**Background**

Builders of automated body-welding lines need a pneumatic robotic spot welding gun that arrives complete with its transformer. They bolt it, upright, to a fixture or a robot's adapter. The sheets lie in the line's own fixture, so the gun must adapt to them. We expect to supply 200 guns a year.

**Goals**

- At 5 bar, press the electrode tips together with at least 2.8 kN on stacks up to 5 mm thick. Hold this until the two caps have lost 10 mm between them, with no more than 15 % variation.
- Withstand the supply's maximum of 8 bar.
- Leave 170 mm of free throat behind the tips, and open to at least 250 mm between them.
- Follow sheets that lie up to 6 mm high or low, without bending them.
- Weld with 10 kA direct current for 0.2 s, 20 times a minute.
- Report open and shut to the cell's controller.
- Allow caps to be changed with the gun in place.

**Constraints**

- With the tips shut: 660 mm long, 600 mm high and 230 mm wide at most. Mass: 55 kg at most.
- Mounting face: four M10 screws on 70 x 160 mm, and two 10 mm dowels 70 mm apart at mid-height.
- Caps: ISO 5821, 16 mm diameter.
- Supplies: air at 5 to 8 bar and electrode water at 4 bar, both by G1/4; M5 for small air lines and G1/8 for small water lines; 500 V at 1 kHz from an inverter; 24 V through an M12 plug.
- Weld current must stay out of the structure. Spatter and dripping water are normal.
- The maker is a machining shop with a welding bay. It will not buy casting or moulding tools for this volume, and its fitters assemble on a bench with hand tools.

The designer's answer:

**What the weld asks for**

The throat sets the levers. I put the arm's shaft 248 mm behind the tips. The nearest fixed metal, the front of the lower electrode's bracket, is then 56 mm ahead of the shaft, which leaves 192 mm free. The force target becomes a torque: 2.8 kN x 0.248 m = 694 N m at 5 bar. The tips lie 249.5 mm from the shaft, so a 75° swing opens them by 2 x 249.5 x sin 37.5° = 304 mm.

Strength is judged at 8 bar. Heating is judged at 10 kA x √(20 x 0.2 / 60) = 2.6 kA rms.

**694 N m from a narrow body**

An 80 mm piston gives about 2.5 kN at 5 bar. Acting straight on a crank, it would need a radius of 694 / 2.5 = 278 mm and a stroke of 338 mm. The cylinder and the drawn-out rod would take twice that, 676 mm, which is over the height limit. A toggle does the same job with a 43 mm crank, a 50 mm link and 79 mm of stroke.

A round 80 mm bore would also make the housing about 93 mm thick. Everything outside it would move out, and the gun would be some 216 mm wide, which leaves 14 mm for hose fittings. I use a flat oval piston instead, 111 x 50 mm. Its area is 61 x 50 + π x 25² = 5,013 mm², nearly that of the round one, and the housing is 63 mm thick.

**A toggle without a dead centre**

The knee pin's rollers run up a track in the housing. With a straight track, the ratio of arm torque to piston force would be 43 x 49.97 / 1.75 = 1,230 mm where new caps meet, and it would change steeply with sheet thickness and wear. So the track bends forward, on a 52 mm radius, and leans 4.8° at that point. The ratio there is 43 x cos 2° / sin 6.8° x cos 4.8° = 362 mm. Over the working range, to 3.5° beyond new caps, it stays between 335 and 367 mm.

The tips therefore see 2,507 N x 335 / 248 = 3.4 kN to 3.7 kN at 5 bar, before friction. I allow a twelfth for friction, which leaves 3.1 kN at the low end. A wear-steel plate stops the crank after the 3.5°, with the piston still 5 mm below the cylinder head.

At 8 bar the link carries 1,472 N m / 0.043 m = 34 kN, and each of the knee's two rollers about half of that. Full rows of needles on 20 mm pins suit such a load at slow swings: they bear 46 kN in an eye and 30 kN in a roller. The link, crank shaft and track plate are case-hardened 16MnCr5; pins and rollers are through-hardened 100Cr6.

**Carrying 5.9 kN round the throat**

At 8 bar the tips press with 4,011 N x 367 / 248 = 5.9 kN.

- **Bracket.** Its upright is 62 x 34.5 mm and the force acts 209 mm from its middle. Bending is 5,940 x 209 / 12,300 = 101 MPa, before the rise at the inner corner, and it comes back at every weld. Aluminium would save mass, but I choose C45 steel for its fatigue strength and its threefold stiffness.
- **Arm.** Two 16 mm plates of 7075 aluminium straddle the housing. Steel caps clamp them to 30 mm squares on the shaft, so the arm comes off without opening the housing. Each square passes 736 N m, about 736,000 / (0.208 x 30³) = 131 MPa in shear, so its root is rounded.
- **Shanks.** These are bent from thick-walled CuCr1Zr, 25.4 mm across. The upper one is worst: 5,940 x 68.5 / 1,600 = 254 MPa where it enters its holder, and 159 MPa at 5 bar.

**Let the gun float, not the transformer**

The sheets can't move, so the gun must. It swings on its own arm shaft in a cradle, 1.6° down and 2.6° up, or 7 and 11 mm at the tips. With 7 mm each way, a lower cap that has lost 5 mm would leave 2 mm of lift for a sheet that may lie 6 mm high. A small cylinder under the housing pushes on the cradle's leg through a short link. Its spring gives about 138 N where new caps meet level sheet. Through the sloping link it acts on a lever of 343 + 163 x tan 12.8° = 380 mm about the shaft, which makes 138 x 380 / 248 = 211 N of lift at the tips, before the gun's own weight. The spring is long and soft, 3.3 N/mm, so 75 N are left at the top of the float. There the link is steeper and the lever 463 mm, which still makes 75 x 463 / 248 = 140 N; the gun's weight takes an estimated 40 N of it. Air at 5 bar pulls with 691 mm² x 0.5 = 346 N and lowers them again.

The transformer could ride on the gun and save one of the two flexible leads. But 15.8 kg standing 255 mm behind the shaft would unbalance it by 40 N m, against the spring's 52 N m. I bolt it into the cradle. It stands upright, since lying down it would add about 150 mm to the length of 594 mm.

**Ten kiloamperes, kept out of the frame**

Copper bars lead from the two terminals over the far side of the cradle to two water-cooled jumpers of 120 mm², rated at 4 kA continuous. The arm's jumper hangs in a loop to follow the swing. Laminate plates, glass-laminate sleeves and ceramic dowels insulate both electrode holders. An earth lead bonds one bar to the transformer's case.

Water enters each holder and runs through a PTFE tube to the cap. It returns through a ring gap of (6.35 - 4) / 2 = 1.2 mm, so it must be clean.

Main air enters the end plate under the cylinder. Opening air climbs a drilled rail on the housing's front, which spares an outside hose there. A cartridge in the back holds two inductive switches, status lamps and the M12 plug. The flag on the piston rod's fork is 40 mm long, so the shut switch stays covered through 22 mm of follow-up.

**Two hundred a year, mostly from stock**

The housing is two shells milled from 7075, each open to the cutter from the parting face, with pocket corners rounded to suit. Holders, arm plates, bracket and toggle pieces are milled from bar or plate; pins, rollers and rods are turned. The cylinder liner is an exception: an oval tube is extruded, then broached and hard anodised.

The cradle is laser-cut and milled 6061 plate, TIG welded. Welding distorts it, so the pivot holes are reamed in line afterwards, and shims take up what remains sideways. The sensor cartridge is printed in PA12, which needs no mould.

**Bench order and service**

1. The toggle is pinned together and laid in the near shell; the far shell closes over it.
2. Liner and piston enter from below, and the piston's screw is tightened while the liner holds the piston square.
3. End plate, air rail, equaliser, bracket and lower electrode follow, then the arm with the upper electrode.
4. The gun goes into the cradle from the front, and the pivot sleeves are pushed in from outside. The bars, and the jumpers' ends on cradle and arm, come last.

Caps sit on 1:10 tapers and twist off with a wrench. To free the whole gun, the fitter takes out two pivot sleeves and the link's pin and stop screw, and undoes the jumpers, hoses and sensor plug.

**Check against the brief**

- Tip force, 2.8 kN at 5 bar: 3.1 kN expected at the worst point; friction is to be tested.
- Variation, 15 %: 367 / 335 - 1 = 9.6 % before friction, whose changes may add 1.15 / 1.096 - 1 = 4.9 %; to be tested.
- Cap wear, 10 mm: met for force; 3.5° is 15 mm at the tips.
- 8 bar: to be tested. The upper shank is the weak spot, and I would not weld at 8 bar all day before a fatigue test; CuCr1Zr yields at about 300 MPa, so 254 MPa may call for a thicker shank. The notches at the bracket's corner and the shaft's squares have still to be calculated. The holders' screws also have little in hand: an estimated 5.7 kN of their 8 kN preload, and the loss to creep in the laminate must be worked out. The housing's 3.9 mm walls beside the oval bore need a stress sum, then a pressure test.
- Throat and opening: met, 192 mm for 170 and 304 mm for 250.
- Sheet 6 mm high or low: travel met, 7 mm down and 11 mm up; a lower cap that has lost 5 mm needs 5 + 6 = 11 mm of lift. If it takes more than half the wear, the equaliser needs a longer stroke. Whether the spring's push bends thin sheet is to be tested.
- Current and rate: the jumpers meet 2.6 kA rms. Full strokes at 75 mm/s take 1.06 s each way, which leaves 0.9 s of the 3 s cycle for squeeze, weld and hold. Temperatures and water flow are to be tested.
- Size: met, 594 x 525 x 186 mm for 660 x 600 x 230, with 44 mm of width left for hose fittings.
- Mass: estimated at 44 to 47 kg, to be weighed; the steel bracket is the price of its fatigue strength.
- Signals, cap change, mounting face, caps and supply connections: met, by two switches on an M12 plug, a wrench, M10 on 70 x 160 mm with 10 mm dowels 70 mm apart, 16 mm ISO 5821 caps, and G1/4, G1/8 and M5 ports.
- Insulation of the welding circuit: to be tested on every gun.
- Spatter and dripping water: not shown. Lids cover the holders' screws, but the sensor cartridge needs a gasket, which isn't in the model yet, and then a drip test.

design.py (build123d, millimetres) builds the pieces and their assembly, and ends with product, the parts list, where each made piece names the folder of its shop programs. Its other words: bodies: what moves as one, the first standing still; joins: how the copies of a body hold; joints: a tree, each at 0 in the pose drawn; stops: copies that meet at the end of a range; loops: pins that close a linkage; springs: their two ends; cables: drawn only; order: each copy with the way it comes from, and how far; show: about six seconds of the product at work; stands: false if it is held, hung or bolted down; mounted: what a wall, door or bench holds; along: threaded on before the wire is fixed; yearly: how many are made in a year; spec: the ratings, loads, sizes and flows of such a product; drives: what moves each axis; tools: tool points with their payload; tolerances: datums, sizes and fits that matter, by piece. Part 1 of 4:

FILE: design.py
"""Pneumatic spot welding gun, 80 size, hung in a cradle with its transformer.

Sizes of the body, arm and cradle are measured from the arm shaft: x toward the transformer, y along the shaft, z up.
"""
import math
from typing import NamedTuple

from build123d import *


FORE, AFT, NEAR, FAR, DOWN, UP = (-1, 0, 0), (1, 0, 0), (0, -1, 0), (0, 1, 0), (0, 0, -1), (0, 0, 1)
SIDES = (-1, 1)
STANDING, HANGING = (Align.CENTER, Align.CENTER, Align.MIN), (Align.CENTER, Align.CENTER, Align.MAX)


def sin(a):
    return math.sin(math.radians(a))


def cos(a):
    return math.cos(math.radians(a))


def tan(a):
    return math.tan(math.radians(a))


def polar(r, a, centre=(0, 0)):
    return centre[0] + r * cos(a), centre[1] + r * sin(a)


def turned(point, a):
    return point[0] * cos(a) - point[1] * sin(a), point[0] * sin(a) + point[1] * cos(a)


# ---------------------------------------------------------------- threads and holes
class Thread(NamedTuple):
    d: float
    pitch: float
    core: float


M4, M5, M6, M8, M10, M12 = Thread(4, 0.7, 3.3), Thread(5, 0.8, 4.2), Thread(6, 1, 5), Thread(8, 1.25, 6.8), Thread(10, 1.5, 8.5), Thread(12, 1.75, 10.2)
M8F, M10F, M12X1, M12F, M14F = Thread(8, 1, 7), Thread(10, 1, 9), Thread(12, 1, 11), Thread(12, 1.5, 10.5), Thread(14, 1.5, 12.5)
G14, G18 = Thread(13.157, 1.337, 11.8), Thread(9.728, 0.907, 8.8)  # ISO 228 G1/4 and G1/8
DRILL_POINT, LEAD, EDGE, SEAL_LEAD = 118, 0.4, 0.5, 30  # EDGE is the bevel of a broken edge; a seal enters its bore at SEAL_LEAD degrees
REAM_ROOM, PRESS, SLIP, RUN = 0.7, -0.03, 0.02, 0.05  # under a reamer; on the diameter of pressed, slipped and running fits


class Holes(NamedTuple):
    """Like holes: their mouths, the way in, size and depth; kind is drill, flat (square floor), tap, ream or bore."""
    at: list
    way: tuple
    d: float
    depth: float
    kind: str = "drill"
    through: bool = False
    seat: tuple = None  # counterbore: diameter, depth
    thread: Thread = None
    lead: float = 0  # chamfer at the mouth
    pilot: tuple = None  # the hole under a tap or reamer: diameter, depth


def tapped(at, way, thread, depth, through=False, core_depth=None, seat=None, lead=LEAD):
    return Holes(at, way, thread.d, depth, "tap", through, seat, thread, lead, (thread.core, depth if through else core_depth or depth + 3 * thread.pitch))


def reamed(at, way, d, depth, through=False, lead=LEAD, core_depth=None, allowance=0.2):
    core = round(d - allowance, 1) if d < 13 else round(d) - 0.5
    return Holes(at, way, d, depth, "ream", through, lead=lead, pilot=(core, depth if through else core_depth or depth + REAM_ROOM))


def bored(at, way, d, depth, through=False, lead=0.5):
    return Holes(at, way, d, depth, "bore", through, lead=lead)


def cleared(at, way, d, depth, seat=None):
    return Holes(at, way, d, depth, through=True, seat=seat)


def countersunk(at, way, thread, depth):
    """Clearance holes for ISO 10642 heads, which are 2.24 diameters across."""
    return Holes(at, way, round(1.1 * thread.d, 1), depth, through=True, lead=round(0.57 * thread.d, 2))


def pair(x, y, z):
    return [(x, -y, z), (x, y, z)]


# ---------------------------------------------------------------- body
AXIS_HEIGHT = 365
HALF, FRONT, REAR, FOOT = 31.5, -28, 104, -296
CYLINDER_X = (FRONT + REAR) / 2
SEAT_X, SEAT_LOW, SEAT_TOP = -21.5, -152, -39  # the recess that the L-bracket stands in
FACE_X, CHIN = -33.5, (-26.5, -32)
CROWN, CROWN_R, BROW_ANGLE, BROW_R = (39, 37), 61.5, 40, 12
BACK = CROWN[0] + CROWN_R
SHELL_SCREWS = [(-14.5, -147), (93, -147), (34, 88.5)]
SHELL_BLIND_SCREWS = [(-8, -42), (90, -3)]
SHELL_DOWELS, DOWEL_ZONE = [(-5, -120), (92, 46)], 0.04  # each hole lies within a zone of that diameter
SHELL_SEAT, CROWN_SEAT = (11, 6.5), (10.5, 6)
ROOM_HALF, ROOM_R, ROOM_FRONT, ROOM_BACK, ROOM_LOW, ROOM_TOP = 15.5, 7, 20, 70, -135, 76  # toggle room
POCKET_R, PLAY = 5, 0.1

# ---------------------------------------------------------------- toggle
ARM_TILT, OPENING, FOLLOW_UP = 4, 75, 3.5  # the nose is down by ARM_TILT where new caps meet, and the crank then stands upright
CRANK, LINK, PUSH_LINK, LINK_SLOPE = 43, 50, 50, 2
CURVE_R, CURVE_LEAN, CURVE_END, CREST_R, LEVER = 52, 4.8, 33.5, 30, 367
HUB_R, CRANK_HALF, CRANK_BOSS_R, CRANK_SLOT_Z, CRANK_SLOT_R = 29.5, 15, 18, 19, 0.762  # the corner of a stock bull mill
JOURNAL_D, JOURNAL_END, SQUARE, SQUARE_R, SHAFT_END = 40, 33, 30, 5, 49.3
JOURNAL_LEAD, SQUARE_LEAD, SQUARE_TURN, SQUARE_REACH = (0.3, 1.1), 1, 45, SQUARE / math.sqrt(2)
SQUARE_ROOT_R, SQUARE_SEAT_BEVEL = CRANK_SLOT_R, 0.8  # every weld twists the squares at their roots; the seats are bevelled to clear the rounds
TONGUE_HALF, FORK_GAP, FORK_HALF = 9, 9.2, 12.5
# The link carries 21 kN at 5 bar and 34 at 8, each roller half of that. Full rows of needles bear 46 kN in an eye and 30 kN in a roller.
PIN_D, NEEDLE_D, NEEDLE_COUNT, LINK_NEEDLE_L, ROLLER_NEEDLE_L = 20, 2, 34, 17.8, 11.8
RACE_D, PIN_BUSH = PIN_D + 2 * NEEDLE_D + SLIP, (23, 15)
LINK_EYE_R, LINK_WAIST, KNUCKLE_R, KNUCKLE_ROOM, KNEE_SLOT = 16, 20, 14.5, 17.5, 25
ROLLER_D, ROLLER_L, ROLLER_Y, ROLLER_LEAD, GROOVE_DEPTH = 36, 12, FORK_HALF + PLAY, 0.5, 25.1
PIN_SHIM, CLIP_GROOVE, CLIP_T, CLIP_EDGE = (28, 0.5), (19, 1.3), 1.2, 1.5  # DIN 988, DIN 471
CLIP_Y = ROLLER_Y + ROLLER_L + PLAY + PIN_SHIM[1]
CROSS_PIN_HALF = CLIP_Y + CLIP_GROOVE[1] + CLIP_EDGE
CLIP_ROOM, CLIP_DEPTH = PIN_SHIM[0] + 1, CROSS_PIN_HALF + 0.4
FORK_R, FORK_DROP, ROD_FLATS = 15, 40, (17, 8)
FLAG_T, FLAG_HALF, FLAG_SCREW_Z = 3.04, 8, (-23.5, -34)  # as long as the fork's drop, it covers the shut switch from 6 mm of sheet to the stop plate
BEARING_D, BEARING_L, THRUST_D, THRUST_CAGE, THRUST_WASHER, WIPER_D = 47, 12, 60, 3, 1, 52  # HN4012, AXK4060, AS4060
THRUST_FLOOR = CRANK_HALF + THRUST_CAGE + THRUST_WASHER + 0.05
BEARING_Y = THRUST_FLOOR + 0.25
SUPPORT_LOW, SUPPORT_BACK, SUPPORT_TOP, SUPPORT_NOSE, SUPPORT_BEVEL, SUPPORT_HALF = 20, 84, 81.5, 53, 20, 25
SUPPORT_SCREW = (7, 35)  # y, z
STOP_W, STOP_L, STOP_HALF, STOP_ALONG = 7, 18, 20, 37
TRACK_X = LINK * cos(LINK_SLOPE)


def knee_height(lean):
    """Height of the knee pin on the straight track, with the crank leaning forward by that angle."""
    return CRANK * cos(lean) - math.sqrt(LINK ** 2 - (TRACK_X + CRANK * sin(lean)) ** 2)


KNEE_Z = knee_height(0)
FORK_Z = KNEE_Z - PUSH_LINK
STROKE = KNEE_Z - knee_height(-OPENING)
CURVE_CENTRE = polar(-CURVE_R, CURVE_LEAN, (TRACK_X, KNEE_Z))
TRACK_FACE = ROLLER_D / 2 + 0.05
FLANK_ANGLE = 180 - math.degrees(math.asin((HUB_R - CRANK_BOSS_R) / CRANK)) + FOLLOW_UP
STOP_AT = turned((HUB_R + STOP_W / 2, -STOP_ALONG), FLANK_ANGLE)

# ---------------------------------------------------------------- main cylinder
BORE_L, BORE_W, LINER_WALL, LINER_L = 111, 50, 2.5, 131  # flat oval with the area of an 80 mm piston
LINER_OL, LINER_OW = BORE_L + 2 * LINER_WALL, BORE_W + 2 * LINER_WALL
LINER_LEAD = 0.8
GASKET_T, GASKET_GAP = 1.5, 1.2
END_T, END_POCKET = 27, 6
LINER_Z = FOOT - END_POCKET + GASKET_GAP
HEAD_Z = LINER_Z + LINER_L + GASKET_GAP
HEAD_T, HEAD_SPIGOT, HEAD_BEVEL, HEAD_BOSS_D, HEAD_TOP, HEAD_PORT_Z, HEAD_VENT_X = 13.6, 4, 2.2, 36, 38.6, 6.1, -42
HEAD_POCKET_R = 3.3
GUIDE_D, GUIDE_L, ROD_SEAL_H, ROD_SEAL_ROOM = 28, 25, 5, 5.2
ROD_D, ROD_RUN_D, ROD_THREAD_L, ROD_SEAT, RELIEF = 20, 19.96, 14, 4, 2
PISTON_TOP, PISTON_T, PISTON_GAP = -199.5, 18, 0.3  # the follow-up takes 22 mm of the 27 under the head
PISTON_GROOVE_W, PISTON_CORD, BAND_T = 4.6, 3.5, 1.5
PISTON_GROOVES = {"seal": (-7.1, 2.9), "guide band": (-15, BAND_T + 0.05)}  # lower flank, depth from the bore
PISTON_SEAT, ROD_RING = (17, 5), (11, 1.5)  # a slim ring leaves the rod's end a broad seat round its recess
ROD_L = FORK_Z - FORK_DROP - PISTON_TOP + ROD_SEAT
BUFFER_D, BUFFER_BORE, BUFFER_SEAT, BUFFER_SCREW_Y, BUFFER_SCREW_SEAT = 40, 18, 3, 14.5, (7.5, 4.5)
BUFFER_Z = FOOT - END_POCKET - BUFFER_SEAT
BUFFER_L = round(PISTON_TOP - PISTON_T - STROKE - BUFFER_Z, 2)

# ---------------------------------------------------------------- end plate and air rail, from the body's foot
END_SCREW, END_AIR_Z, END_AIR_X, END_PLUG_Y = (58.5, 24.5), -15, -36, -14
END_DOWEL, END_DOWEL_D, END_DOWEL_L = (49, 26.5), 5, 12  # they hold the shells together against the liner's flat sides
RAIL_T, RAIL_HALF, RAIL_LOW, RAIL_TOP, RAIL_BEVEL = 30, 23, -22.5, 116, 7.5
LEDGE_W, LEDGE_H, LEDGE_Z = 1.2, 2, (22, 86)  # a valve is set square against it
SPINE_T, SPINE_HALF = 6, 21
TONGUE_X, TONGUE_W, TONGUE_TOP = -26, 20, 145
RAIL_SCREWS = [(-16.5, 100.5), (16.5, 100.5), (-16.5, 75), (-16.5, 24)]  # y, z
RAIL_SEAT = (10.5, 6)
RAIL_SPARES, RAIL_SIDE_HOLES = [(-16.5, 10), (16.5, 10), (16.5, 91)], [(-23.5, 58), (-23.5, 37)]
RAIL_PLUGS = [(-6.5, -13 + 31 * k) for k in range(4)]
GALLERY = (-19, -3)  # x, y of the passage for opening air
RAIL_PORT_Z = HEAD_Z + HEAD_PORT_Z - FOOT
LID_T, LID_Y, LID_Z, LID_SCREW_Y, LID_SCREW_Z = 4.76, (-2, 21), (24, 88.5), 12.5, (32, 78)
TRANSFER_D, TRANSFER_L, TRANSFER_BORE, TRANSFER_SOCKET, TRANSFER_RING, TRANSFER_GROOVE = 8, 19.6, 3.5, 6, (5.5, 1.5), (5.6, 2, 2)
PLUG_L, SHORT_PLUG_L = 8, 5  # DIN 906; faced short where a cross passage lies close

# ---------------------------------------------------------------- L-bracket, from the foot of its recess
BRACKET_HALF, BRACKET_T, BRACKET_TOP, BRACKET_LOW, SHELF_Z, SHELF_X, SHELF_BEVEL, BRACKET_R = 31, 34.5, 112, -27, 10.5, -138.5, 3.5, 6.5
BRACKET_HEEL, TONGUE_ROOM_Z = FRONT - SEAT_X - PLAY, FOOT + TONGUE_TOP + 1 - SEAT_LOW
BRACKET_Y, BRACKET_SCREW_Z, BRACKET_DOWEL_Z, BRACKET_SEAT = 20, (57.5, 97.5), 77.5, (17.5, 10.5)

# ---------------------------------------------------------------- holders, from the shank's axis at their front face
SHANK_D, SHANK_BORE, SHANK_IN, SOCKET_D = 25.4, 6.35, 42, 25.45  # 25 mm shanks from 1 inch stock
SHANK_RING, SHANK_GROOVE, SHANK_GROOVE_X, SHANK_LEAD = (25, 2.5), (29.4, 3.3), 26, 1  # it seals on the shank's side, which may stand 10 mm out
CHAMBER_D, CHAMBER_X = 14, 60
STEP_L, STEP_R, CLAMP_SCREW = 24, 5, (11.5, 18.5)
CLAMP_HALF, CLAMP_TOP, CLAMP_GAP, CLAMP_BEVEL = 24.5, 15.5, 0.5, 4.5
RIDGE_HALF, RIDGE_R, SLEEVE_HOLE = 8.75, 7, 10.5
FEED_D, RETURN_D, TUBE_D, TUBE_BORE = 9, 7, 4, 3
FERRULE_X, FERRULE_SEAT, FERRULE_KNURL = SHANK_IN + 3, 8, 3  # its funnel stands right behind the shank's bore, so the tube cannot pass it
FERRULE_FUNNEL, FERRULE_BORE, FERRULE_GRIP = 8, 3.8, 14  # the tube is pushed home to the shoulder and then cut off at the shank's cone
FERRULE_L = CHAMBER_X + FERRULE_SEAT - FERRULE_X
INSERT_L, DOWEL_D, DOWEL_L, DOWEL_IN = 14, 6, 20, 7
LOWER_AT = (-196, -110.5)
LOWER_L, LOWER_HALF, LOWER_BASE, LOWER_SEAT, LOWER_TOP, LOWER_BEVEL = 128.5, 30, -25, 22, 34, 5
LOWER_RIDGE_X, LOWER_RIB, LOWER_SCREW_X, LOWER_SCREW_Y = 49, (78.5, 106.5), (67, 118.5), 20.5
LOWER_FEED, LOWER_RETURN, LOWER_INSERT, LOWER_RISER_X, LOWER_DOWEL_X = (83, 0), (99, 17), (104, -12), 56, 51
LOWER_PLATE_X, LOWER_PLATE_T = (27, LOWER_L), 6
UPPER_AT = (-172, 113.5)  # on the arm
UPPER_L, UPPER_HALF, UPPER_BASE, UPPER_REAR_SEAT, UPPER_RIB_Z, UPPER_TOP, UPPER_LIP = 130, 27, -19.5, -11.5, -25, 20.5, (21, 11, 16)
UPPER_RIB, UPPER_RIDGE, UPPER_SCREW_X, UPPER_SCREW_Y, UPPER_DOWEL_X = (46.5, 63.5), (30, 86), (35, 75), 20, 55
TOWER_X, TOWER_TOP, TOWER_WAIST, TOWER_HEEL, UPPER_TAIL = (93, 123), 50.5, 34, 22, (88, 4)
TOWER_MID = sum(TOWER_X) / 2
TOWER_PORT_Z, TOWER_PLUG_Y, TOWER_PLUG_SEAT = 38, 14, (12, 0.5)
UPPER_RETURN, UPPER_RISER, UPPER_INSERT = (-9, 13.5), (55, -7), (91.5, 8)  # y, z; x, y; x, z
PICKUP_AT = (-20.5, 15.5)  # y, z of the screw for the tip voltage lead
UPPER_PLATE_X, UPPER_PLATE_T = (22, 91), 3
SLEEVE_D, SLEEVE_TOP_D, SLEEVE_H, SLEEVE_FLOOR, SLEEVE_CUP, SLEEVE_TUBE, SLEEVE_BORE = 22, 18.6, 13, 3, 16.2, 31, 8.5
SLEEVE_LID_D, SLEEVE_LID_T, SLEEVE_LID_PLUG, SLEEVE_LID_BORE = 20, 1.8, 7, 14.3
SLEEVE_LID_NECK, SLEEVE_LID_BEAD, SLEEVE_LID_RAMP, SLEEVE_LID_SLITS = 16.1, 16.8, 25, (4, 1.587)  # eight fingers, ramped both ways: 25 N on and off
SLEEVE_LID_CREST = (-5.9, -5.7)
SLEEVE_LID_SKIRT = [(SLEEVE_LID_BEAD / 2 - (SLEEVE_LID_PLUG + SLEEVE_LID_CREST[0]) * tan(SLEEVE_LID_RAMP), -SLEEVE_LID_PLUG), *[(SLEEVE_LID_BEAD / 2, z) for z in SLEEVE_LID_CREST],
                    (SLEEVE_LID_NECK / 2, SLEEVE_LID_CREST[1] + (SLEEVE_LID_BEAD - SLEEVE_LID_NECK) / 2 / tan(SLEEVE_LID_RAMP)), (SLEEVE_LID_NECK / 2, 0)]
SLEEVE_GROOVE = (17, 2, 7.05)  # diameter, width, depth of the lower flank
HOLDER_WASHER = (16, 8.4, 1.6)  # ISO 7089; the screws are tightened to 8 kN, of which a weld at 8 bar asks 5.7

# ---------------------------------------------------------------- shanks and caps
TIP = (-248, -27)
CAP_D, CAP_L, CAP_FACE, CAP_SOCKET = 16, 22, 5, 10.5  # ISO 5821 cap
CONE_D, CONE_IN, NECK = 12, 8, 6  # 1:10 taper seat for the cap
BEND_R = 41
LOWER_BLEND_Z, LOWER_BLEND_R, LOWER_SWING_R, LOWER_FLAT_END, LOWER_HEEL_R = 32, 15, 28, -24, 8.3
LOWER_LEG_X, LOWER_CAP_Z = TIP[0] - LOWER_AT[0], TIP[1] - LOWER_AT[1] - CAP_L
UPPER_BEND, UPPER_END_D, UPPER_LAND = 74, 17, 2
TIP_SKEW = 90 - UPPER_BEND - ARM_TILT
UPPER_TIP = [a - b for a, b in zip(turned((TIP[0], TIP[1] + CAP_FACE / 2 * sin(TIP_SKEW) + 0.02), -ARM_TILT), UPPER_AT)]
UPPER_TANGENT = BEND_R * tan(UPPER_BEND / 2)
UPPER_BEND_X = UPPER_TIP[0] - UPPER_TIP[1] / tan(UPPER_BEND) + UPPER_TANGENT
UPPER_LEG = -UPPER_TIP[1] / sin(UPPER_BEND) - UPPER_TANGENT - CAP_L  # from the bend to the cap's mouth

# ---------------------------------------------------------------- arm, level
ARM_IN, ARM_T, LEG_HALF, ARM_SLOPE, ARM_HEEL_R, ARM_THROAT_R = JOURNAL_END, 16, 33.5, 30, 28, 7
NOSE_X, NOSE_LOW, NOSE_TOP, NOSE_END, NOSE_BLOCK_END, NOSE_IN = -149, 118, 153, -88, -82, 10
NOSE_SEAT = UPPER_AT[1] + UPPER_TOP + UPPER_PLATE_T
SPLIT, SQUARE_SEAT_R, HUB_SCREW_X, HUB_CAP_T, HUB_HUMP = 0.05, 4.5, 26, 18, (17, 30)  # the screws close the split, so the cap is bent no further
HUB_STEP_R = CRANK_SLOT_R  # it eases the notch between the cap's hump and its screw seats
NOSE_BEVEL = 0.8
RIVET_CENTRE, RIVET_PITCH, RIVET_D = (-50, 96), (94, 33), 2.5  # for the type plate
ARM_MID = ARM_IN + ARM_T / 2

# ---------------------------------------------------------------- cradle and transformer
CHEEK_IN, CHEEK_T, CHEEK_R, CHEEK_SLOPES, CHEEK_BLEND = 51.5, 12.7, 32, (16.5, 34), 28
CRADLE_TOP, CRADLE_LOW, CRADLE_FRONT, CRADLE_BACK = -17, -239, 172, 338
PLATE_T, SHOULDER_Z, SHOULDER_R, STEM_HALF, WINDOW_W, WINDOW_Z = 15, -246, 22, 25, 53, (-213, -45)
JOGGLE, JOGGLE_Z, STEM_LOW, STEM_SLOT_TOP = 10, (-303, -317), -361.5, -317
PIVOT_D, PIVOT_BORE, PIVOT_BUSH, PIVOT_PILOT, PIVOT_LEAD = 18, 12.5, (20, 12, 26), 5, 0.8
PIVOT_SHIM = (25, 1)  # chosen from 0.1 to 2 thick to suit the welded cradle, for 0.2 of play a side
PIVOT_L = PIVOT_PILOT + CHEEK_IN + CHEEK_T + 0.3 - SHAFT_END
FIXTURE_Y, FIXTURE_Z = 35, (-48, -208)  # four M10 and two dowel holes
TRAFO_L, TRAFO_W, TRAFO_H, TRAFO_TOP, TRAFO_RIM, RESIN_T = 136, 94, 287, 17.5, 2, 36
TRAFO_X = CRADLE_FRONT + PLATE_T
TRAFO_SCREW_Y, TRAFO_SCREW_Z, TRAFO_SEAT = 31, (-228, -30), (15, 8.5)
TERMINAL, TERMINAL_PITCH = 40, 22
TERMINALS = [(48, 0, 13), (103, 22, 15)]  # the middle of each top face, from the transformer's origin
EARTH_AT, EARTH_BOSS = (127, 20), (14, 6)  # under the case

# ---------------------------------------------------------------- jumpers and what carries them, on the far side
JUMPER_D, LUG_Y = 25, 80  # the lugs' faces stand so far out that all live metal clears the cradle by 7 mm and more
LUG_T, LUG_W, LUG_PITCH, LUG_NECK, LUG_L, LUG_D, LUG_SOCKET, LUG_PORT_X = 12, 32, 26, 44, 80, 29, 20, 52
LUG_AXIS, LUG_HOLE, WASHER_D, WASHER_T = LUG_D / 2 + 0.5, 10.5, 20, 2
BAR_ANGLE, ARM_ANGLE, HOLDER_ANGLE = -100, -33, -30  # where the lugs point: the arm's jumper hangs in a loop that keeps its length and a radius of 75
BAR_T, BAR_R, BAR_DROP, BAR_HOLE_Z, BAR_EARTH = 7.94, 10, 66, -26.5, (13, -45)  # from the top of a terminal
BAR_HOLE = (-LUG_PITCH / 2 * cos(BAR_ANGLE), BAR_HOLE_Z)
STUD_D, STUD_BORE, STUD_L, SPACER_L = 24, 10.5, LUG_Y - UPPER_HALF, 13  # two spacers hold the lower lug clear of bracket and body
LOWER_SPACERS = [polar(-LUG_PITCH, HOLDER_ANGLE, LOWER_INSERT), LOWER_INSERT]
CARRIER_T, CARRIER_R, CARRIER_SCREW_X, CARRIER_SEAT, CARRIER_SPIGOT = LUG_Y - ARM_IN - ARM_T, (19, 14), 48, (17, 20.5), (29, 20)
EARTH_D, EARTH_WASHER, SPLIT_GAP = 5.4, (11.8, 6.1, 1.6), 0.6  # DIN 127, pressed flat
RING_W, RING_HOLE, RING_T, RING_L, RING_TUBE, RING_BORE, RING_BARREL = 12, 6.4, 2, 24, 7.5, 5.5, 11  # ring terminal 16 mm2, M6

# ---------------------------------------------------------------- equaliser, from its axis at the block's rear face
EQ_AT = (89.5, -343)
EQ_L, EQ_HALF, EQ_H, EQ_COVER_T = 83, 32, 40, 20
EQ_SCREW_X, EQ_SCREW_Y, EQ_NOTCH, EQ_NOTCH_DEPTH = (-62, -20), 24.5, 15, 6
EQ_PORT_X, EQ_COVER_PORT_X, EQ_PORT_SEAT = -73, 8.5, (9, 0.5)
EQ_COVER_SCREW, EQ_COVER_SEAT = (23, 10), (10, 5.5)
EQ_BORE, EQ_BORE_LEAD, EQ_SPIGOT, EQ_PISTON_T, EQ_ROD_D, EQ_ROD_RUN_D, EQ_THREAD_L = 32, 1, 6.5, 12, 12, 11.96, (11, 8.5)
EQ_BOSS, EQ_GUIDE, EQ_ROD_RING, EQ_PISTON_RING, EQ_PISTON_GROOVE = (22, 8), (16, 12), (11.6, 2.4), (26.5, 3), (27, 4)
EQ_COVER_RING, EQ_COVER_GROOVE, EQ_COVER_GROOVE_X, EQ_AIR_ROOM = (28, 2), (28.8, 2.6), -2.4, (19, 17.5)
SPRING_D, SPRING_WIRE, SPRING_COILS, SPRING_FREE, SPRING_X = 26, 2.5, 9, 83.5, -79.5
EQ_UP, EQ_DOWN = 2.6, 1.6  # from new caps on level sheet the tips rise 11 mm, of which a worn lower cap takes 5, and sink 7
CLEVIS_PIN, STEM_PIN, EQ_PIN_D, EQ_BUSH, STEM_PIN_L, STEM_PIN_Y, STOP_SCREW_DROP = (163, EQ_AT[1]), (189.5, -337), 10, (12, 12), 60, -41, 14.5
CLEVIS_L, CLEVIS_R, CLEVIS_HALF, CLEVIS_THROAT, CLEVIS_GAP, STEM_GAP = 20, 10, 12, 11.5, 7.2, 8
EQ_LINK = math.dist(CLEVIS_PIN, STEM_PIN)
EQ_LINK_R, EQ_LINK_HALF, EQ_LINK_BLEND, EQ_LINK_SWING = (10.5, 15), 7, 12, 20
EQ_LINK_SLOPE = math.degrees(math.asin((STEM_PIN[1] - CLEVIS_PIN[1]) / EQ_LINK))


def rod_travel(swing):
    """How far the equaliser's rod goes in when the tips are lowered by that angle."""
    x, z = turned(STEM_PIN, -swing)
    return CLEVIS_PIN[0] - x + math.sqrt(EQ_LINK ** 2 - (z - CLEVIS_PIN[1]) ** 2)


EQ_OUT, EQ_IN = rod_travel(-EQ_UP), rod_travel(EQ_DOWN)
EQ_ROD_X = EQ_OUT - EQ_SPIGOT
EQ_PISTON_X = EQ_ROD_X - EQ_PISTON_T
EQ_DEPTH = round(EQ_IN - EQ_PISTON_X, 2)
EQ_ROD_L = CLEVIS_PIN[0] - CLEVIS_L - EQ_AT[0] - EQ_ROD_X
SPRING_FITTED = round(EQ_PISTON_X - SPRING_X, 2)

# ---------------------------------------------------------------- rear cover and sensor cartridge
COVER_T, COVER_HALF, COVER_LOW, COVER_WRAP, COVER_SCREW = 3.04, 29, -2, 50, (23, 18)
SLOT_HALF, SLOT_Z = 10, (-133, -12)  # the cartridge's slot; x below is from the body's back
CARTRIDGE_DEPTH, CARTRIDGE_WALL, CARTRIDGE_FLOOR, FLANGE_T, FLANGE_HALF, FLANGE_LAP = 30, 2, 4.5, 4, 22, 6
CARTRIDGE_SCREW, SOCKET_Z = (16, -75), -24
SWITCH, SWITCH_L, SWITCH_X, SWITCH_Z, SWITCH_EYE, SWITCH_STEPS = 8, 20, -27.5, (-22, -123), 5, (5, 5.5)  # shut, open
SWITCH_RIB = (1.5, 2)
BOARD_AT, BOARD_L, BOARD_W, BOARD_T, BOARD_Y, BOARD_HOLE_Z, BOARD_HOLE_D = (-11.5, -72), 56, 20, 1.6, 3, 24, 2.7
LAMP_Z, LAMP_Y, LAMP_D = (-64, -72, -80), 0, 3
HEADERS, HEADER_PITCH, HEADER_H = {"J1": (0, 16.5), "J2": (-6, 6), "J3": (-6, -6)}, 2, 6  # JST PH, on the board: J1 lies across it, the others along it

# ---------------------------------------------------------------- holes of each piece; a piece made with no holes is its blank
LOWER_SCREWS = [p for x in LOWER_SCREW_X for p in pair(x, LOWER_SCREW_Y, 0)]
UPPER_SCREWS = [p for x in UPPER_SCREW_X for p in pair(x, UPPER_SCREW_Y, 0)]
ARM_STUD = (UPPER_AT[0] + UPPER_INSERT[0], UPPER_AT[1] + UPPER_INSERT[1])


def level(points, z, dx=0):
    return [(x + dx, y, z) for x, y, _ in points]


def shell_holes(side):
    inward, outward = (0, -side, 0), (0, side, 0)
    holes = {
        "needle bearing seat": bored([(0, side * THRUST_FLOOR, 0)], outward, BEARING_D + PRESS, HALF - THRUST_FLOOR, through=True, lead=0),
        "needle bearing lead-in": Holes([(0, side * HALF, 0)], inward, BEARING_D + PRESS, 0.6, "mouth", lead=0.6),
        "shell dowels": reamed([(x, 0, z) for x, z in SHELL_DOWELS], outward, 6 + (PRESS if side < 0 else SLIP), 10.5),
        "bracket screws": tapped([(SEAT_X, side * BRACKET_Y, SEAT_LOW + z) for z in BRACKET_SCREW_Z], AFT, M10, 19),
        "bracket dowel": reamed([(SEAT_X, side * BRACKET_Y, SEAT_LOW + BRACKET_DOWEL_Z)], AFT, 8 + PRESS, 12),
        "rail screws": tapped([(FRONT, y, FOOT + z) for y, z in RAIL_SCREWS if y * side > 0], AFT, M6, 17, through=True),
        "end plate screws": tapped([(CYLINDER_X + k * END_SCREW[0], side * END_SCREW[1], FOOT) for k in SIDES], UP, M6, 17),
        "end plate dowels": reamed([(CYLINDER_X + k * END_DOWEL[0], side * END_DOWEL[1], FOOT) for k in SIDES], UP, END_DOWEL_D + SLIP, END_DOWEL_L / 2 + 1.5, core_depth=END_DOWEL_L / 2 + 2.6, allowance=0.1),
        "support plate screw": cleared([(BACK, side * SUPPORT_SCREW[0], SUPPORT_SCREW[1])], FORE, 6.6, BACK - SUPPORT_BACK, SHELL_SEAT),
        "cover screw": tapped([(BACK, side * COVER_SCREW[0], COVER_SCREW[1])], FORE, M6, 11),
    }
    if side < 0:
        holes["shell screws"] = tapped([(x, 0, z) for x, z in SHELL_SCREWS], outward, M6, 18, core_depth=HALF + 1)
        holes["blind shell screws"] = tapped([(x, 0, z) for x, z in SHELL_BLIND_SCREWS], outward, M6, 18)
        holes["crown hole mouth"] = Holes([(SHELL_SCREWS[2][0], -HALF, SHELL_SCREWS[2][1])], inward, M6.core, 1, "mouth", lead=1)
    else:
        holes["shell screws"] = cleared([(x, HALF, z) for x, z in SHELL_SCREWS[:2] + SHELL_BLIND_SCREWS], inward, 6.6, HALF, SHELL_SEAT)
        holes["crown screw"] = cleared([(SHELL_SCREWS[2][0], HALF, SHELL_SCREWS[2][1])], inward, 6.6, HALF, CROWN_SEAT)
        holes["cartridge screw"] = tapped([(BACK, *CARTRIDGE_SCREW)], FORE, M5, 10)
    return holes


def arm_holes(side):
    rivets = [turned((i * RIVET_PITCH[0] / 2, k * RIVET_PITCH[1] / 2), -ARM_SLOPE) for i in SIDES for k in SIDES]
    holes = {
        "hub screws": tapped([(k * HUB_SCREW_X, side * ARM_MID, SPLIT) for k in SIDES], UP, M10, 20),
        "holder screws": tapped([(UPPER_AT[0] + x, side * UPPER_SCREW_Y, NOSE_TOP) for x in UPPER_SCREW_X], DOWN, M8, NOSE_TOP - NOSE_SEAT, through=True),
        "holder dowel": reamed([(UPPER_AT[0] + UPPER_DOWEL_X, side * UPPER_SCREW_Y, NOSE_TOP)], DOWN, DOWEL_D + SLIP, NOSE_TOP - NOSE_SEAT, through=True),
    }
    if side < 0:
        holes["type plate rivets"] = Holes([(RIVET_CENTRE[0] + x, -ARM_IN - ARM_T, RIVET_CENTRE[1] + z) for x, z in rivets], FAR, RIVET_D, 6)
    else:
        x, z = polar(CARRIER_SCREW_X, ARM_ANGLE, ARM_STUD)
        holes["carrier screw"] = tapped([(x, ARM_IN + ARM_T, z)], NEAR, M8, ARM_T, through=True)
    return holes


NEAR_SHELL_HOLES, FAR_SHELL_HOLES, NEAR_ARM_HOLES, FAR_ARM_HOLES = shell_holes(-1), shell_holes(1), arm_holes(-1), arm_holes(1)
COVER_HOLES = {"screws": cleared(pair(CROWN_R + COVER_T, COVER_SCREW[0], COVER_SCREW[1] - CROWN[1]), FORE, 6.6, COVER_T)}
SHAFT_HOLES = {
    "crank pin": reamed([(0, -CRANK_HALF, CRANK)], FAR, PIN_D + PRESS, 2 * CRANK_HALF, through=True),
    **{f"{name} pivot pilot": bored([(0, side * SHAFT_END, 0)], (0, -side, 0), PIVOT_D, PIVOT_PILOT) for name, side in zip(("near", "far"), SIDES)},
    **{f"{name} pivot screw": tapped([(0, side * (SHAFT_END - PIVOT_PILOT), 0)], (0, -side, 0), M12, 24) for name, side in zip(("near", "far"), SIDES)},
}
LINK_HOLES = {"needle races": bored([(0, -TONGUE_HALF, 0), (-LINK, -TONGUE_HALF, 0)], FAR, RACE_D, 2 * TONGUE_HALF, through=True, lead=LEAD)}
PUSH_LINK_HOLES = {
    "bush seat": reamed([(0, -TONGUE_HALF, 0)], FAR, PIN_BUSH[0], 2 * TONGUE_HALF, through=True),
    "knee pin": reamed([(0, -FORK_HALF, PUSH_LINK)], FAR, PIN_D + SLIP, 2 * FORK_HALF, through=True),
}
FORK_HOLES = {
    "cross pin": reamed([(0, -FORK_HALF, 0)], FAR, PIN_D + SLIP, 2 * FORK_HALF, through=True),
    "rod thread": tapped([(CYLINDER_X - TRACK_X, 0, -FORK_DROP)], UP, M12X1, ROD_THREAD_L + 2),
    "flag screws": tapped([(FORK_R, 0, z) for z in FLAG_SCREW_Z], FORE, M4, 8.5),
}
FLAG_HOLES = {"screws": countersunk([(FLAG_T, 0, z) for z in FLAG_SCREW_Z], FORE, M4, FLAG_T)}
SUPPORT_HOLES = {"screws": tapped(pair(SUPPORT_BACK, *SUPPORT_SCREW), FORE, M6, 8)}
HEAD_HOLES = {
    "guide and seal seat": bored([(0, 0, HEAD_TOP)], DOWN, GUIDE_D, GUIDE_L + ROD_SEAL_ROOM),
    "rod passage": cleared([(0, 0, -HEAD_SPIGOT)], UP, ROD_D + 0.5, HEAD_SPIGOT + HEAD_TOP - GUIDE_L - ROD_SEAL_ROOM),
    "air passage into the bore": Holes([(HEAD_VENT_X, 0, -HEAD_SPIGOT)], UP, 6, HEAD_SPIGOT + HEAD_PORT_Z + 2),
    "transfer tube socket": reamed([(-LINER_OL / 2, 0, HEAD_PORT_Z)], AFT, TRANSFER_D, TRANSFER_SOCKET),
    "air passage from the socket": Holes([(-LINER_OL / 2, 0, HEAD_PORT_Z)], AFT, 4, LINER_OL / 2 + HEAD_VENT_X),
}
ROD_HOLES = {"piston screw": tapped([(0, 0, 0)], UP, M10, 22)}
PISTON_HOLES = {
    "rod seat": bored([(0, 0, 0)], DOWN, ROD_D, ROD_SEAT),
    "O-ring recess": Holes([(0, 0, -ROD_SEAT)], DOWN, ROD_RING[0] + 2 * ROD_RING[1] + 0.5, 0.75 * ROD_RING[1], "flat"),
    "piston screw": cleared([(0, 0, -PISTON_T)], UP, 11, PISTON_T - ROD_SEAT, PISTON_SEAT),
}
BUFFER_HOLES = {"screws": cleared(pair(0, BUFFER_SCREW_Y, BUFFER_L), DOWN, 4.5, BUFFER_L, BUFFER_SCREW_SEAT)}
END_HALF = (REAR - FRONT) / 2
END_HOLES = {
    "buffer seat": bored([(0, 0, -END_POCKET)], DOWN, BUFFER_D, BUFFER_SEAT),
    "buffer screws": tapped(pair(0, BUFFER_SCREW_Y, -END_POCKET - BUFFER_SEAT), DOWN, M4, 9.5),
    "dowels": reamed([p for k in SIDES for p in pair(k * END_DOWEL[0], END_DOWEL[1], 0)], DOWN, END_DOWEL_D + PRESS, END_DOWEL_L / 2),
    "closing air into the bore": Holes(pair(END_AIR_X, -END_PLUG_Y, -END_POCKET), DOWN, 6, -END_AIR_Z - END_POCKET + 2),
    "end plate screws": cleared([p for k in SIDES for p in pair(k * END_SCREW[0], END_SCREW[1], -END_T)], UP, 6.6, END_T, SHELL_SEAT),
    "equaliser screws": tapped([p for x in EQ_SCREW_X for p in pair(EQ_AT[0] + x - CYLINDER_X, EQ_SCREW_Y, -END_T)], UP, M8, 13),
    "spare closing port": tapped([(-END_HALF, END_PLUG_Y, END_AIR_Z)], AFT, M12F, 13),
    "spare closing passage": Holes([(-END_HALF, END_PLUG_Y, END_AIR_Z)], AFT, 6, END_HALF + END_AIR_X + 2),
    "transfer tube socket": reamed([(-END_HALF, 0, END_AIR_Z)], AFT, TRANSFER_D, TRANSFER_SOCKET + 2),
    "opening passage, front half": Holes([(-END_HALF, 0, END_AIR_Z)], AFT, 6, END_HALF + 1),
    "opening port G1/4": tapped([(END_HALF, 0, END_AIR_Z)], FORE, G14, 12),
    "opening passage, rear half": Holes([(END_HALF, 0, END_AIR_Z)], FORE, 6, END_HALF + 1),
    "closing port G1/4": tapped([(END_AIR_X, HALF, END_AIR_Z)], NEAR, G14, 12, core_depth=18),
}
GALLERY_HALF = (TONGUE_TOP - RAIL_LOW) / 2 + 1
RAIL_HOLES = {
    "rail screws": cleared([(-RAIL_T, y, z) for y, z in RAIL_SCREWS], AFT, 6.6, RAIL_T, RAIL_SEAT),
    "cover screws": tapped([(-RAIL_T, LID_SCREW_Y, z) for z in LID_SCREW_Z], AFT, M5, 10),
    "valve fixing holes": tapped([(-RAIL_T, y, z) for y, z in RAIL_SPARES], AFT, M5, 8),
    "tapping points": tapped([(-RAIL_T, y, z) for y, z in RAIL_PLUGS], AFT, M5, SHORT_PLUG_L + 1.5, core_depth=RAIL_T + GALLERY[0]),
    "side fixing holes": tapped([(x, -RAIL_HALF, z) for x, z in RAIL_SIDE_HOLES], FAR, M5, 8),
    "gallery from the top": tapped([(*GALLERY, TONGUE_TOP)], DOWN, M10F, SHORT_PLUG_L + 1.5, core_depth=GALLERY_HALF),
    "gallery from the foot": tapped([(*GALLERY, RAIL_LOW)], UP, M10F, SHORT_PLUG_L + 1.5, core_depth=GALLERY_HALF),
    "upper tube socket": reamed([(0, 0, RAIL_PORT_Z)], FORE, TRANSFER_D, TRANSFER_SOCKET),
    "upper cross passage": Holes([(0, 0, RAIL_PORT_Z)], FORE, 4, -GALLERY[0]),
    "lower tube socket": reamed([(-SPINE_T, 0, END_AIR_Z)], FORE, TRANSFER_D, TRANSFER_SOCKET),
    "lower cross passage": Holes([(-SPINE_T, 0, END_AIR_Z)], FORE, 4, -GALLERY[0] - SPINE_T),
}
LID_HOLES = {"screws": countersunk([(-LID_T, LID_SCREW_Y, z) for z in LID_SCREW_Z], AFT, M5, LID_T)}
BRACKET_HOLES = {
    "bracket screws": cleared([p for z in BRACKET_SCREW_Z for p in pair(-BRACKET_T, BRACKET_Y, z)], AFT, 11, BRACKET_T, BRACKET_SEAT),
    "bracket dowels": reamed(pair(0, BRACKET_Y, BRACKET_DOWEL_Z), FORE, 8 + SLIP, BRACKET_T, through=True),
    "holder screws": tapped(level(LOWER_SCREWS, SHELF_Z, LOWER_AT[0] - SEAT_X), DOWN, M8, 17),
    "holder dowel": reamed([(LOWER_AT[0] - SEAT_X + LOWER_DOWEL_X, 0, SHELF_Z)], DOWN, DOWEL_D + SLIP, DOWEL_IN + 0.5),
}
SOCKET_HOLES = {
    "shank socket": bored([(0, 0, 0)], AFT, SOCKET_D, SHANK_IN),
    "return chamber": Holes([(SHANK_IN, 0, 0)], AFT, CHAMBER_D, CHAMBER_X - SHANK_IN, "flat"),
}


def feed_hole(end_x):
    return reamed([(CHAMBER_X, 0, 0)], AFT, FEED_D, FERRULE_SEAT, lead=0, core_depth=end_x - CHAMBER_X + 2)


LOWER_HOLES = {
    **SOCKET_HOLES,
    "feed gallery": feed_hole(LOWER_FEED[0]),
    "sleeve holes": cleared(level(LOWER_SCREWS, LOWER_SEAT), DOWN, SLEEVE_HOLE, LOWER_SEAT - LOWER_BASE),
    "clamp screws": cleared(pair(*CLAMP_SCREW, LOWER_BASE), UP, 9, -LOWER_BASE),
    "dowel": reamed([(LOWER_DOWEL_X, 0, LOWER_BASE)], UP, DOWEL_D + SLIP, DOWEL_IN + 0.5),
    "water ports G1/4": tapped([(x, -LOWER_HALF, z) for x, z in (LOWER_FEED, LOWER_RETURN)], FAR, G14, 12),
    "water cross passages": Holes([(x, -LOWER_HALF, z) for x, z in (LOWER_FEED, LOWER_RETURN)], FAR, RETURN_D, LOWER_HALF + 1),
    "return gallery": tapped([(LOWER_L, 0, LOWER_RETURN[1])], FORE, M8F, PLUG_L + 1.5, core_depth=LOWER_L - LOWER_RISER_X + 1),
    "return riser": tapped([(LOWER_RISER_X, 0, LOWER_TOP)], DOWN, M8F, PLUG_L + 1.5, core_depth=LOWER_TOP - 4),
    "near thread insert": tapped([(LOWER_INSERT[0], -LOWER_HALF, LOWER_INSERT[1])], FAR, M14F, INSERT_L + 0.5, core_depth=INSERT_L + 3),
    "far thread inserts": tapped([(x, LOWER_HALF, z) for x, z in LOWER_SPACERS], NEAR, M14F, INSERT_L + 0.5, core_depth=INSERT_L + 3),
}
UPPER_HOLES = {
    **SOCKET_HOLES,
    "feed gallery": feed_hole(TOWER_MID - 1),
    "front sleeve holes": cleared(level(UPPER_SCREWS[:2], UPPER_BASE), UP, SLEEVE_HOLE, UPPER_TOP - UPPER_BASE),
    "rear sleeve holes": cleared(level(UPPER_SCREWS[2:], UPPER_REAR_SEAT), UP, SLEEVE_HOLE, UPPER_TOP - UPPER_REAR_SEAT),
    "clamp screws": cleared(pair(*CLAMP_SCREW, UPPER_LIP[2]), DOWN, 9, UPPER_LIP[2]),
    "dowels": reamed(pair(UPPER_DOWEL_X, UPPER_SCREW_Y, UPPER_TOP), DOWN, DOWEL_D + SLIP, DOWEL_IN + 0.5),
    "near water port G1/4": tapped([(TOWER_MID, -UPPER_HALF, TOWER_PORT_Z)], FAR, G14, 12),
    "far water port G1/4": tapped([(TOWER_MID, UPPER_HALF, TOWER_PORT_Z)], NEAR, G14, 12),
    "return downcomer": tapped([(TOWER_MID, -TOWER_PLUG_Y, TOWER_TOP)], DOWN, M10F, TOWER_PLUG_SEAT[1] + SHORT_PLUG_L + 1.5, core_depth=TOWER_TOP - UPPER_RETURN[1] + 2, seat=TOWER_PLUG_SEAT, lead=0),
    "feed downcomer": tapped([(TOWER_MID, TOWER_PLUG_Y, TOWER_TOP)], DOWN, M10F, TOWER_PLUG_SEAT[1] + SHORT_PLUG_L + 1.5, core_depth=TOWER_TOP - 1, seat=TOWER_PLUG_SEAT, lead=0),
    "feed cross passage": tapped([(TOWER_MID, UPPER_HALF, 0)], NEAR, M8F, PLUG_L + 1.5, core_depth=UPPER_HALF),
    "return gallery": tapped([(UPPER_L, *UPPER_RETURN)], FORE, M8F, PLUG_L + 1.5, core_depth=UPPER_L - UPPER_RISER[0] + 1),
    "return riser": tapped([(*UPPER_RISER, UPPER_RIB_Z)], UP, M8F, PLUG_L + 1.5, core_depth=UPPER_RETURN[1] - UPPER_RIB_Z + 1),
    "thread insert": tapped([(UPPER_INSERT[0], UPPER_HALF, UPPER_INSERT[1])], NEAR, M14F, INSERT_L, core_depth=INSERT_L + 2.5),
    "pick-up screw": tapped([(UPPER_L, *PICKUP_AT)], FORE, M5, 10),
}
CLAMP_HOLES = {"clamp screws": tapped(pair(*CLAMP_SCREW, CLAMP_TOP), DOWN, M8, CLAMP_TOP - CLAMP_GAP, through=True)}
LOWER_PLATE_HOLES = {
    "screws": cleared(level(LOWER_SCREWS, LOWER_PLATE_T), DOWN, 8.5, LOWER_PLATE_T),
    "dowel": cleared([(LOWER_DOWEL_X, 0, LOWER_PLATE_T)], DOWN, DOWEL_D + 0.3, LOWER_PLATE_T),
}
UPPER_PLATE_HOLES = {
    "screws": cleared(level(UPPER_SCREWS, UPPER_PLATE_T), DOWN, 8.5, UPPER_PLATE_T),
    "dowels": cleared(pair(UPPER_DOWEL_X, UPPER_SCREW_Y, UPPER_PLATE_T), DOWN, DOWEL_D + 0.3, UPPER_PLATE_T),
}
HUB_CAP_HOLES = {"hub screws": cleared([(k * HUB_SCREW_X, 0, -HUB_CAP_T) for k in SIDES], UP, 10.5, HUB_CAP_T - SPLIT)}
EQ_COVER_SCREWS = [p for k in SIDES for p in pair(0, EQ_COVER_SCREW[0], k * EQ_COVER_SCREW[1])]
EQ_BLOCK_HOLES = {
    "cylinder bore": bored([(0, 0, 0)], FORE, EQ_BORE, EQ_DEPTH, lead=0),
    "spring pocket": Holes([(-EQ_DEPTH, 0, 0)], FORE, SPRING_D + 1, -SPRING_X - EQ_DEPTH, "flat"),
    "cover screws": tapped(EQ_COVER_SCREWS, FORE, M5, 12, core_depth=14),
    "block screws": cleared([p for x in EQ_SCREW_X for p in pair(x, EQ_SCREW_Y, EQ_NOTCH_DEPTH - EQ_H / 2)], UP, 9, EQ_H - EQ_NOTCH_DEPTH),
    "breather": tapped([(EQ_PORT_X, -EQ_HALF, 0)], FAR, M5, 7, core_depth=EQ_HALF - 9, seat=EQ_PORT_SEAT, lead=0),
}
EQ_COVER_HOLES = {
    "guide and seal seat": reamed([(EQ_COVER_T + EQ_BOSS[1], 0, 0)], FORE, EQ_GUIDE[0], EQ_GUIDE[1] + 1.1 * EQ_ROD_RING[1]),
    "rod passage": cleared([(EQ_AIR_ROOM[1] - EQ_SPIGOT, 0, 0)], AFT, EQ_ROD_D + 1, EQ_SPIGOT + EQ_COVER_T + EQ_BOSS[1] - EQ_GUIDE[1] - EQ_AIR_ROOM[1]),
    "air room": Holes([(-EQ_SPIGOT, 0, 0)], AFT, *EQ_AIR_ROOM, "flat"),
    "cover screws": cleared([(EQ_COVER_T, y, z) for _, y, z in EQ_COVER_SCREWS], FORE, 5.5, EQ_COVER_T, EQ_COVER_SEAT),
    "lowering air port": tapped([(EQ_COVER_PORT_X, -EQ_HALF, 0)], FAR, M5, 7, core_depth=EQ_HALF - 5, seat=EQ_PORT_SEAT, lead=0),
}
EQ_PISTON_HOLES = {"rod thread": tapped([(0, 0, EQ_PISTON_T)], DOWN, M8, EQ_PISTON_T, through=True)}
CLEVIS_HOLES = {
    "pin": reamed([(0, -CLEVIS_HALF, 0)], FAR, EQ_PIN_D + PRESS, 2 * CLEVIS_HALF, through=True),
    "rod thread": tapped([(-CLEVIS_L, 0, 0)], AFT, M8, CLEVIS_L - CLEVIS_THROAT, through=True),
}
EQ_LINK_HOLES = {"bush seats": reamed([(0, -EQ_LINK_HALF, 0), (EQ_LINK, -EQ_LINK_HALF, 0)], FAR, EQ_BUSH[0], 2 * EQ_LINK_HALF, through=True)}
FRONT_PLATE_HOLES = {  # x from the plate's front face
    "transformer screws": cleared([p for z in TRAFO_SCREW_Z for p in pair(0, TRAFO_SCREW_Y, z)], AFT, 9, PLATE_T, TRAFO_SEAT),
    "link pin": reamed([(STEM_PIN[0] - CRADLE_FRONT, -STEM_HALF, STEM_PIN[1])], FAR, EQ_PIN_D + PRESS, 2 * STEM_HALF, through=True),
    "stop screw, near prong": cleared([(STEM_PIN[0] - CRADLE_FRONT, -STEM_HALF, STEM_PIN[1] - STOP_SCREW_DROP)], FAR, 6.6, STEM_HALF - STEM_GAP),
    "stop screw, far prong": tapped([(STEM_PIN[0] - CRADLE_FRONT, STEM_GAP, STEM_PIN[1] - STOP_SCREW_DROP)], FAR, M6, STEM_HALF - STEM_GAP, through=True, lead=0),
}

REAR_PLATE_HOLES = {  # x from the fixture face
    "fixture screws": tapped([p for z in FIXTURE_Z for p in pair(0, FIXTURE_Y, z)], FORE, M10, CHEEK_T, through=True),
    "fixture dowels": reamed(pair(0, FIXTURE_Y, sum(FIXTURE_Z) / 2), FORE, 10, CHEEK_T, through=True),
}
CHEEK_HOLES = {
    "pivot bush": reamed([(0, 0, 0)], FAR, PIVOT_BUSH[0], CHEEK_T, through=True, lead=PIVOT_LEAD),
    "its other mouth": Holes([(0, CHEEK_T, 0)], NEAR, PIVOT_BUSH[0], PIVOT_LEAD, "mouth", lead=PIVOT_LEAD),
}
TERMINAL_SCREWS = [(i * TERMINAL_PITCH / 2, j * TERMINAL_PITCH / 2, 0) for i in SIDES for j in SIDES]
BAR_HOLES = {
    "terminal screws": countersunk(level(TERMINAL_SCREWS, BAR_T), DOWN, M6, BAR_T),
    "lug screws": countersunk([(x, LUG_Y - BAR_T, z) for x, z in (BAR_HOLE, polar(LUG_PITCH, BAR_ANGLE, BAR_HOLE))], FAR, M10, BAR_T),
    "earth screw": tapped([(BAR_EARTH[0], LUG_Y - BAR_T, BAR_EARTH[1])], FAR, M6, BAR_T, through=True),
}
CARRIER_HOLES = {  # z from the lug's face
    "stud": bored([(0, 0, 0)], DOWN, STUD_D + 0.4, CARRIER_T + CARRIER_SPIGOT[1], through=True),
    "lug screw": tapped([(LUG_PITCH, 0, 0)], DOWN, M10, 19),
    "carrier screw": cleared([(CARRIER_SCREW_X, 0, 0)], DOWN, 9, CARRIER_T, CARRIER_SEAT),
}


# ---------------------------------------------------------------- sketch and feature helpers
def side_plane(y):
    """Sketches on it are drawn in x and z; it extrudes toward -y."""
    return Plane.XZ.offset(-y)


def outline(*corners):
    """A closed outline through corners (u, v) or (u, v, radius)."""
    with BuildSketch() as shape:
        Polygon(*[c[:2] for c in corners], align=None)
        for u, v, radius in (c for c in corners if len(c) == 3):
            fillet(shape.vertices().sort_by_distance((u, v, 0))[0], radius)
    return shape.sketch


def panel(u0, u1, v0, v1, *radius):
    return outline((u0, v0, *radius), (u1, v0, *radius), (u1, v1, *radius), (u0, v1, *radius))


def lever(r0, r1, length, angle):
    """Two eyes joined by their tangents: r0 at the origin, r1 a length away at that angle."""
    lean = math.degrees(math.acos((r0 - r1) / length))
    eye = polar(length, angle)
    with BuildSketch() as shape:
        with BuildLine():
            big = ThreePointArc(polar(r0, angle + lean), polar(r0, angle + 180), polar(r0, angle - lean))
            small = ThreePointArc(polar(r1, angle - lean, eye), polar(r1, angle, eye), polar(r1, angle + lean, eye))
            Line(big @ 1, small @ 0)
            Line(small @ 1, big @ 0)
        make_face()
    return shape.sketch


def spun(*profile):
    """A solid of revolution about z from a profile of (radius, z) or (radius, z, fillet)."""
    shape = outline(*profile)
    with BuildPart() as part:
        with BuildSketch(Plane.XZ):
            add(shape)
        revolve(axis=Axis.Z)
    return part.part


def hole_shape(h):
    r, seat_r, seat_z = h.d / 2, h.seat[0] / 2 if h.seat else 0, -h.seat[1] if h.seat else 0
    wall = [(seat_r, 0), (seat_r, seat_z)] if h.seat else []
    wall += [(r + h.lead, seat_z), (r, seat_z - h.lead)] if h.lead else [(r, seat_z)]
    depth = h.depth + h.through * 0.2
    if depth > h.lead - seat_z:
        wall.append((r, -depth))
    if h.pilot and not h.through:
        r, depth = h.pilot[0] / 2, h.pilot[1]
        wall += [(r, -h.depth), (r, -depth)]
    pointed = not h.through and (h.kind in ("drill", "tap") or h.kind == "ream" and depth > h.depth + 1)
    return spun((0, 0), *wall, (0, -depth - pointed * r / tan(DRILL_POINT / 2)))


def facing(point, way):
    """The place of a screw, plug or pin at that point, whose -z runs along way."""
    return Plane(point, z_dir=-Vector(way)).location


def drill(holes):
    for h in holes.values():
        shape = hole_shape(h)
        with Locations(*[facing(p, h.way) for p in h.at]):
            add(shape, mode=Mode.SUBTRACT)


def mouths(h, sunk=0):
    """Where screws seat in those holes, or where pins and plugs start."""
    return [facing(Vector(p) + Vector(h.way) * (sunk + (h.seat[1] if h.seat else 0)), h.way) for p in h.at]


def ring(outer, inner, length, lead=0):
    """A plain ring on z = 0, with a lead-in on its outer edges."""
    r, bore = outer / 2, inner / 2
    return spun((bore, 0), (r - lead, 0), (r, lead), (r, length - lead), (r - lead, length), (bore, length)) if lead else spun((bore, 0), (r, 0), (r, length), (bore, length))


def rim(part, axis, end):
    """The outer edges of the first (0) or last (-1) face along an axis."""
    return part.faces().sort_by(axis)[end].outer_wire().edges()


def square_edges(part, y):
    """The edges of the shaft's square, or of a seat for it, that lie so far from the middle."""
    return [e for e in part.edges() if abs(abs(e.center().Y) - y) < 0.01 and math.hypot(e.center().X, e.center().Z) < JOURNAL_D / 2 - PLAY]


# ---------------------------------------------------------------- body
def support_outline(nose, play):
    top, back, r = SUPPORT_TOP + play, SUPPORT_BACK + play, POCKET_R + play
    return outline((nose, SUPPORT_LOW - play), (back, SUPPORT_LOW - play, r), (back, top - SUPPORT_BEVEL, r), (back - SUPPORT_BEVEL, top, r), (nose, top))


def track(width):
    """A groove along the knee's way: straight up, then round the bend."""
    with BuildSketch() as shape:
        with BuildLine() as straight:
            Line((TRACK_X, FORK_Z - STROKE - 2), (TRACK_X, KNEE_Z))
        SlotArc(straight.wire(), width)
        with BuildLine() as bend:
            CenterArc(CURVE_CENTRE, CURVE_R, -CURVE_LEAN, CURVE_LEAN + CURVE_END)
        SlotArc(bend.wire(), width)
    return shape.sketch
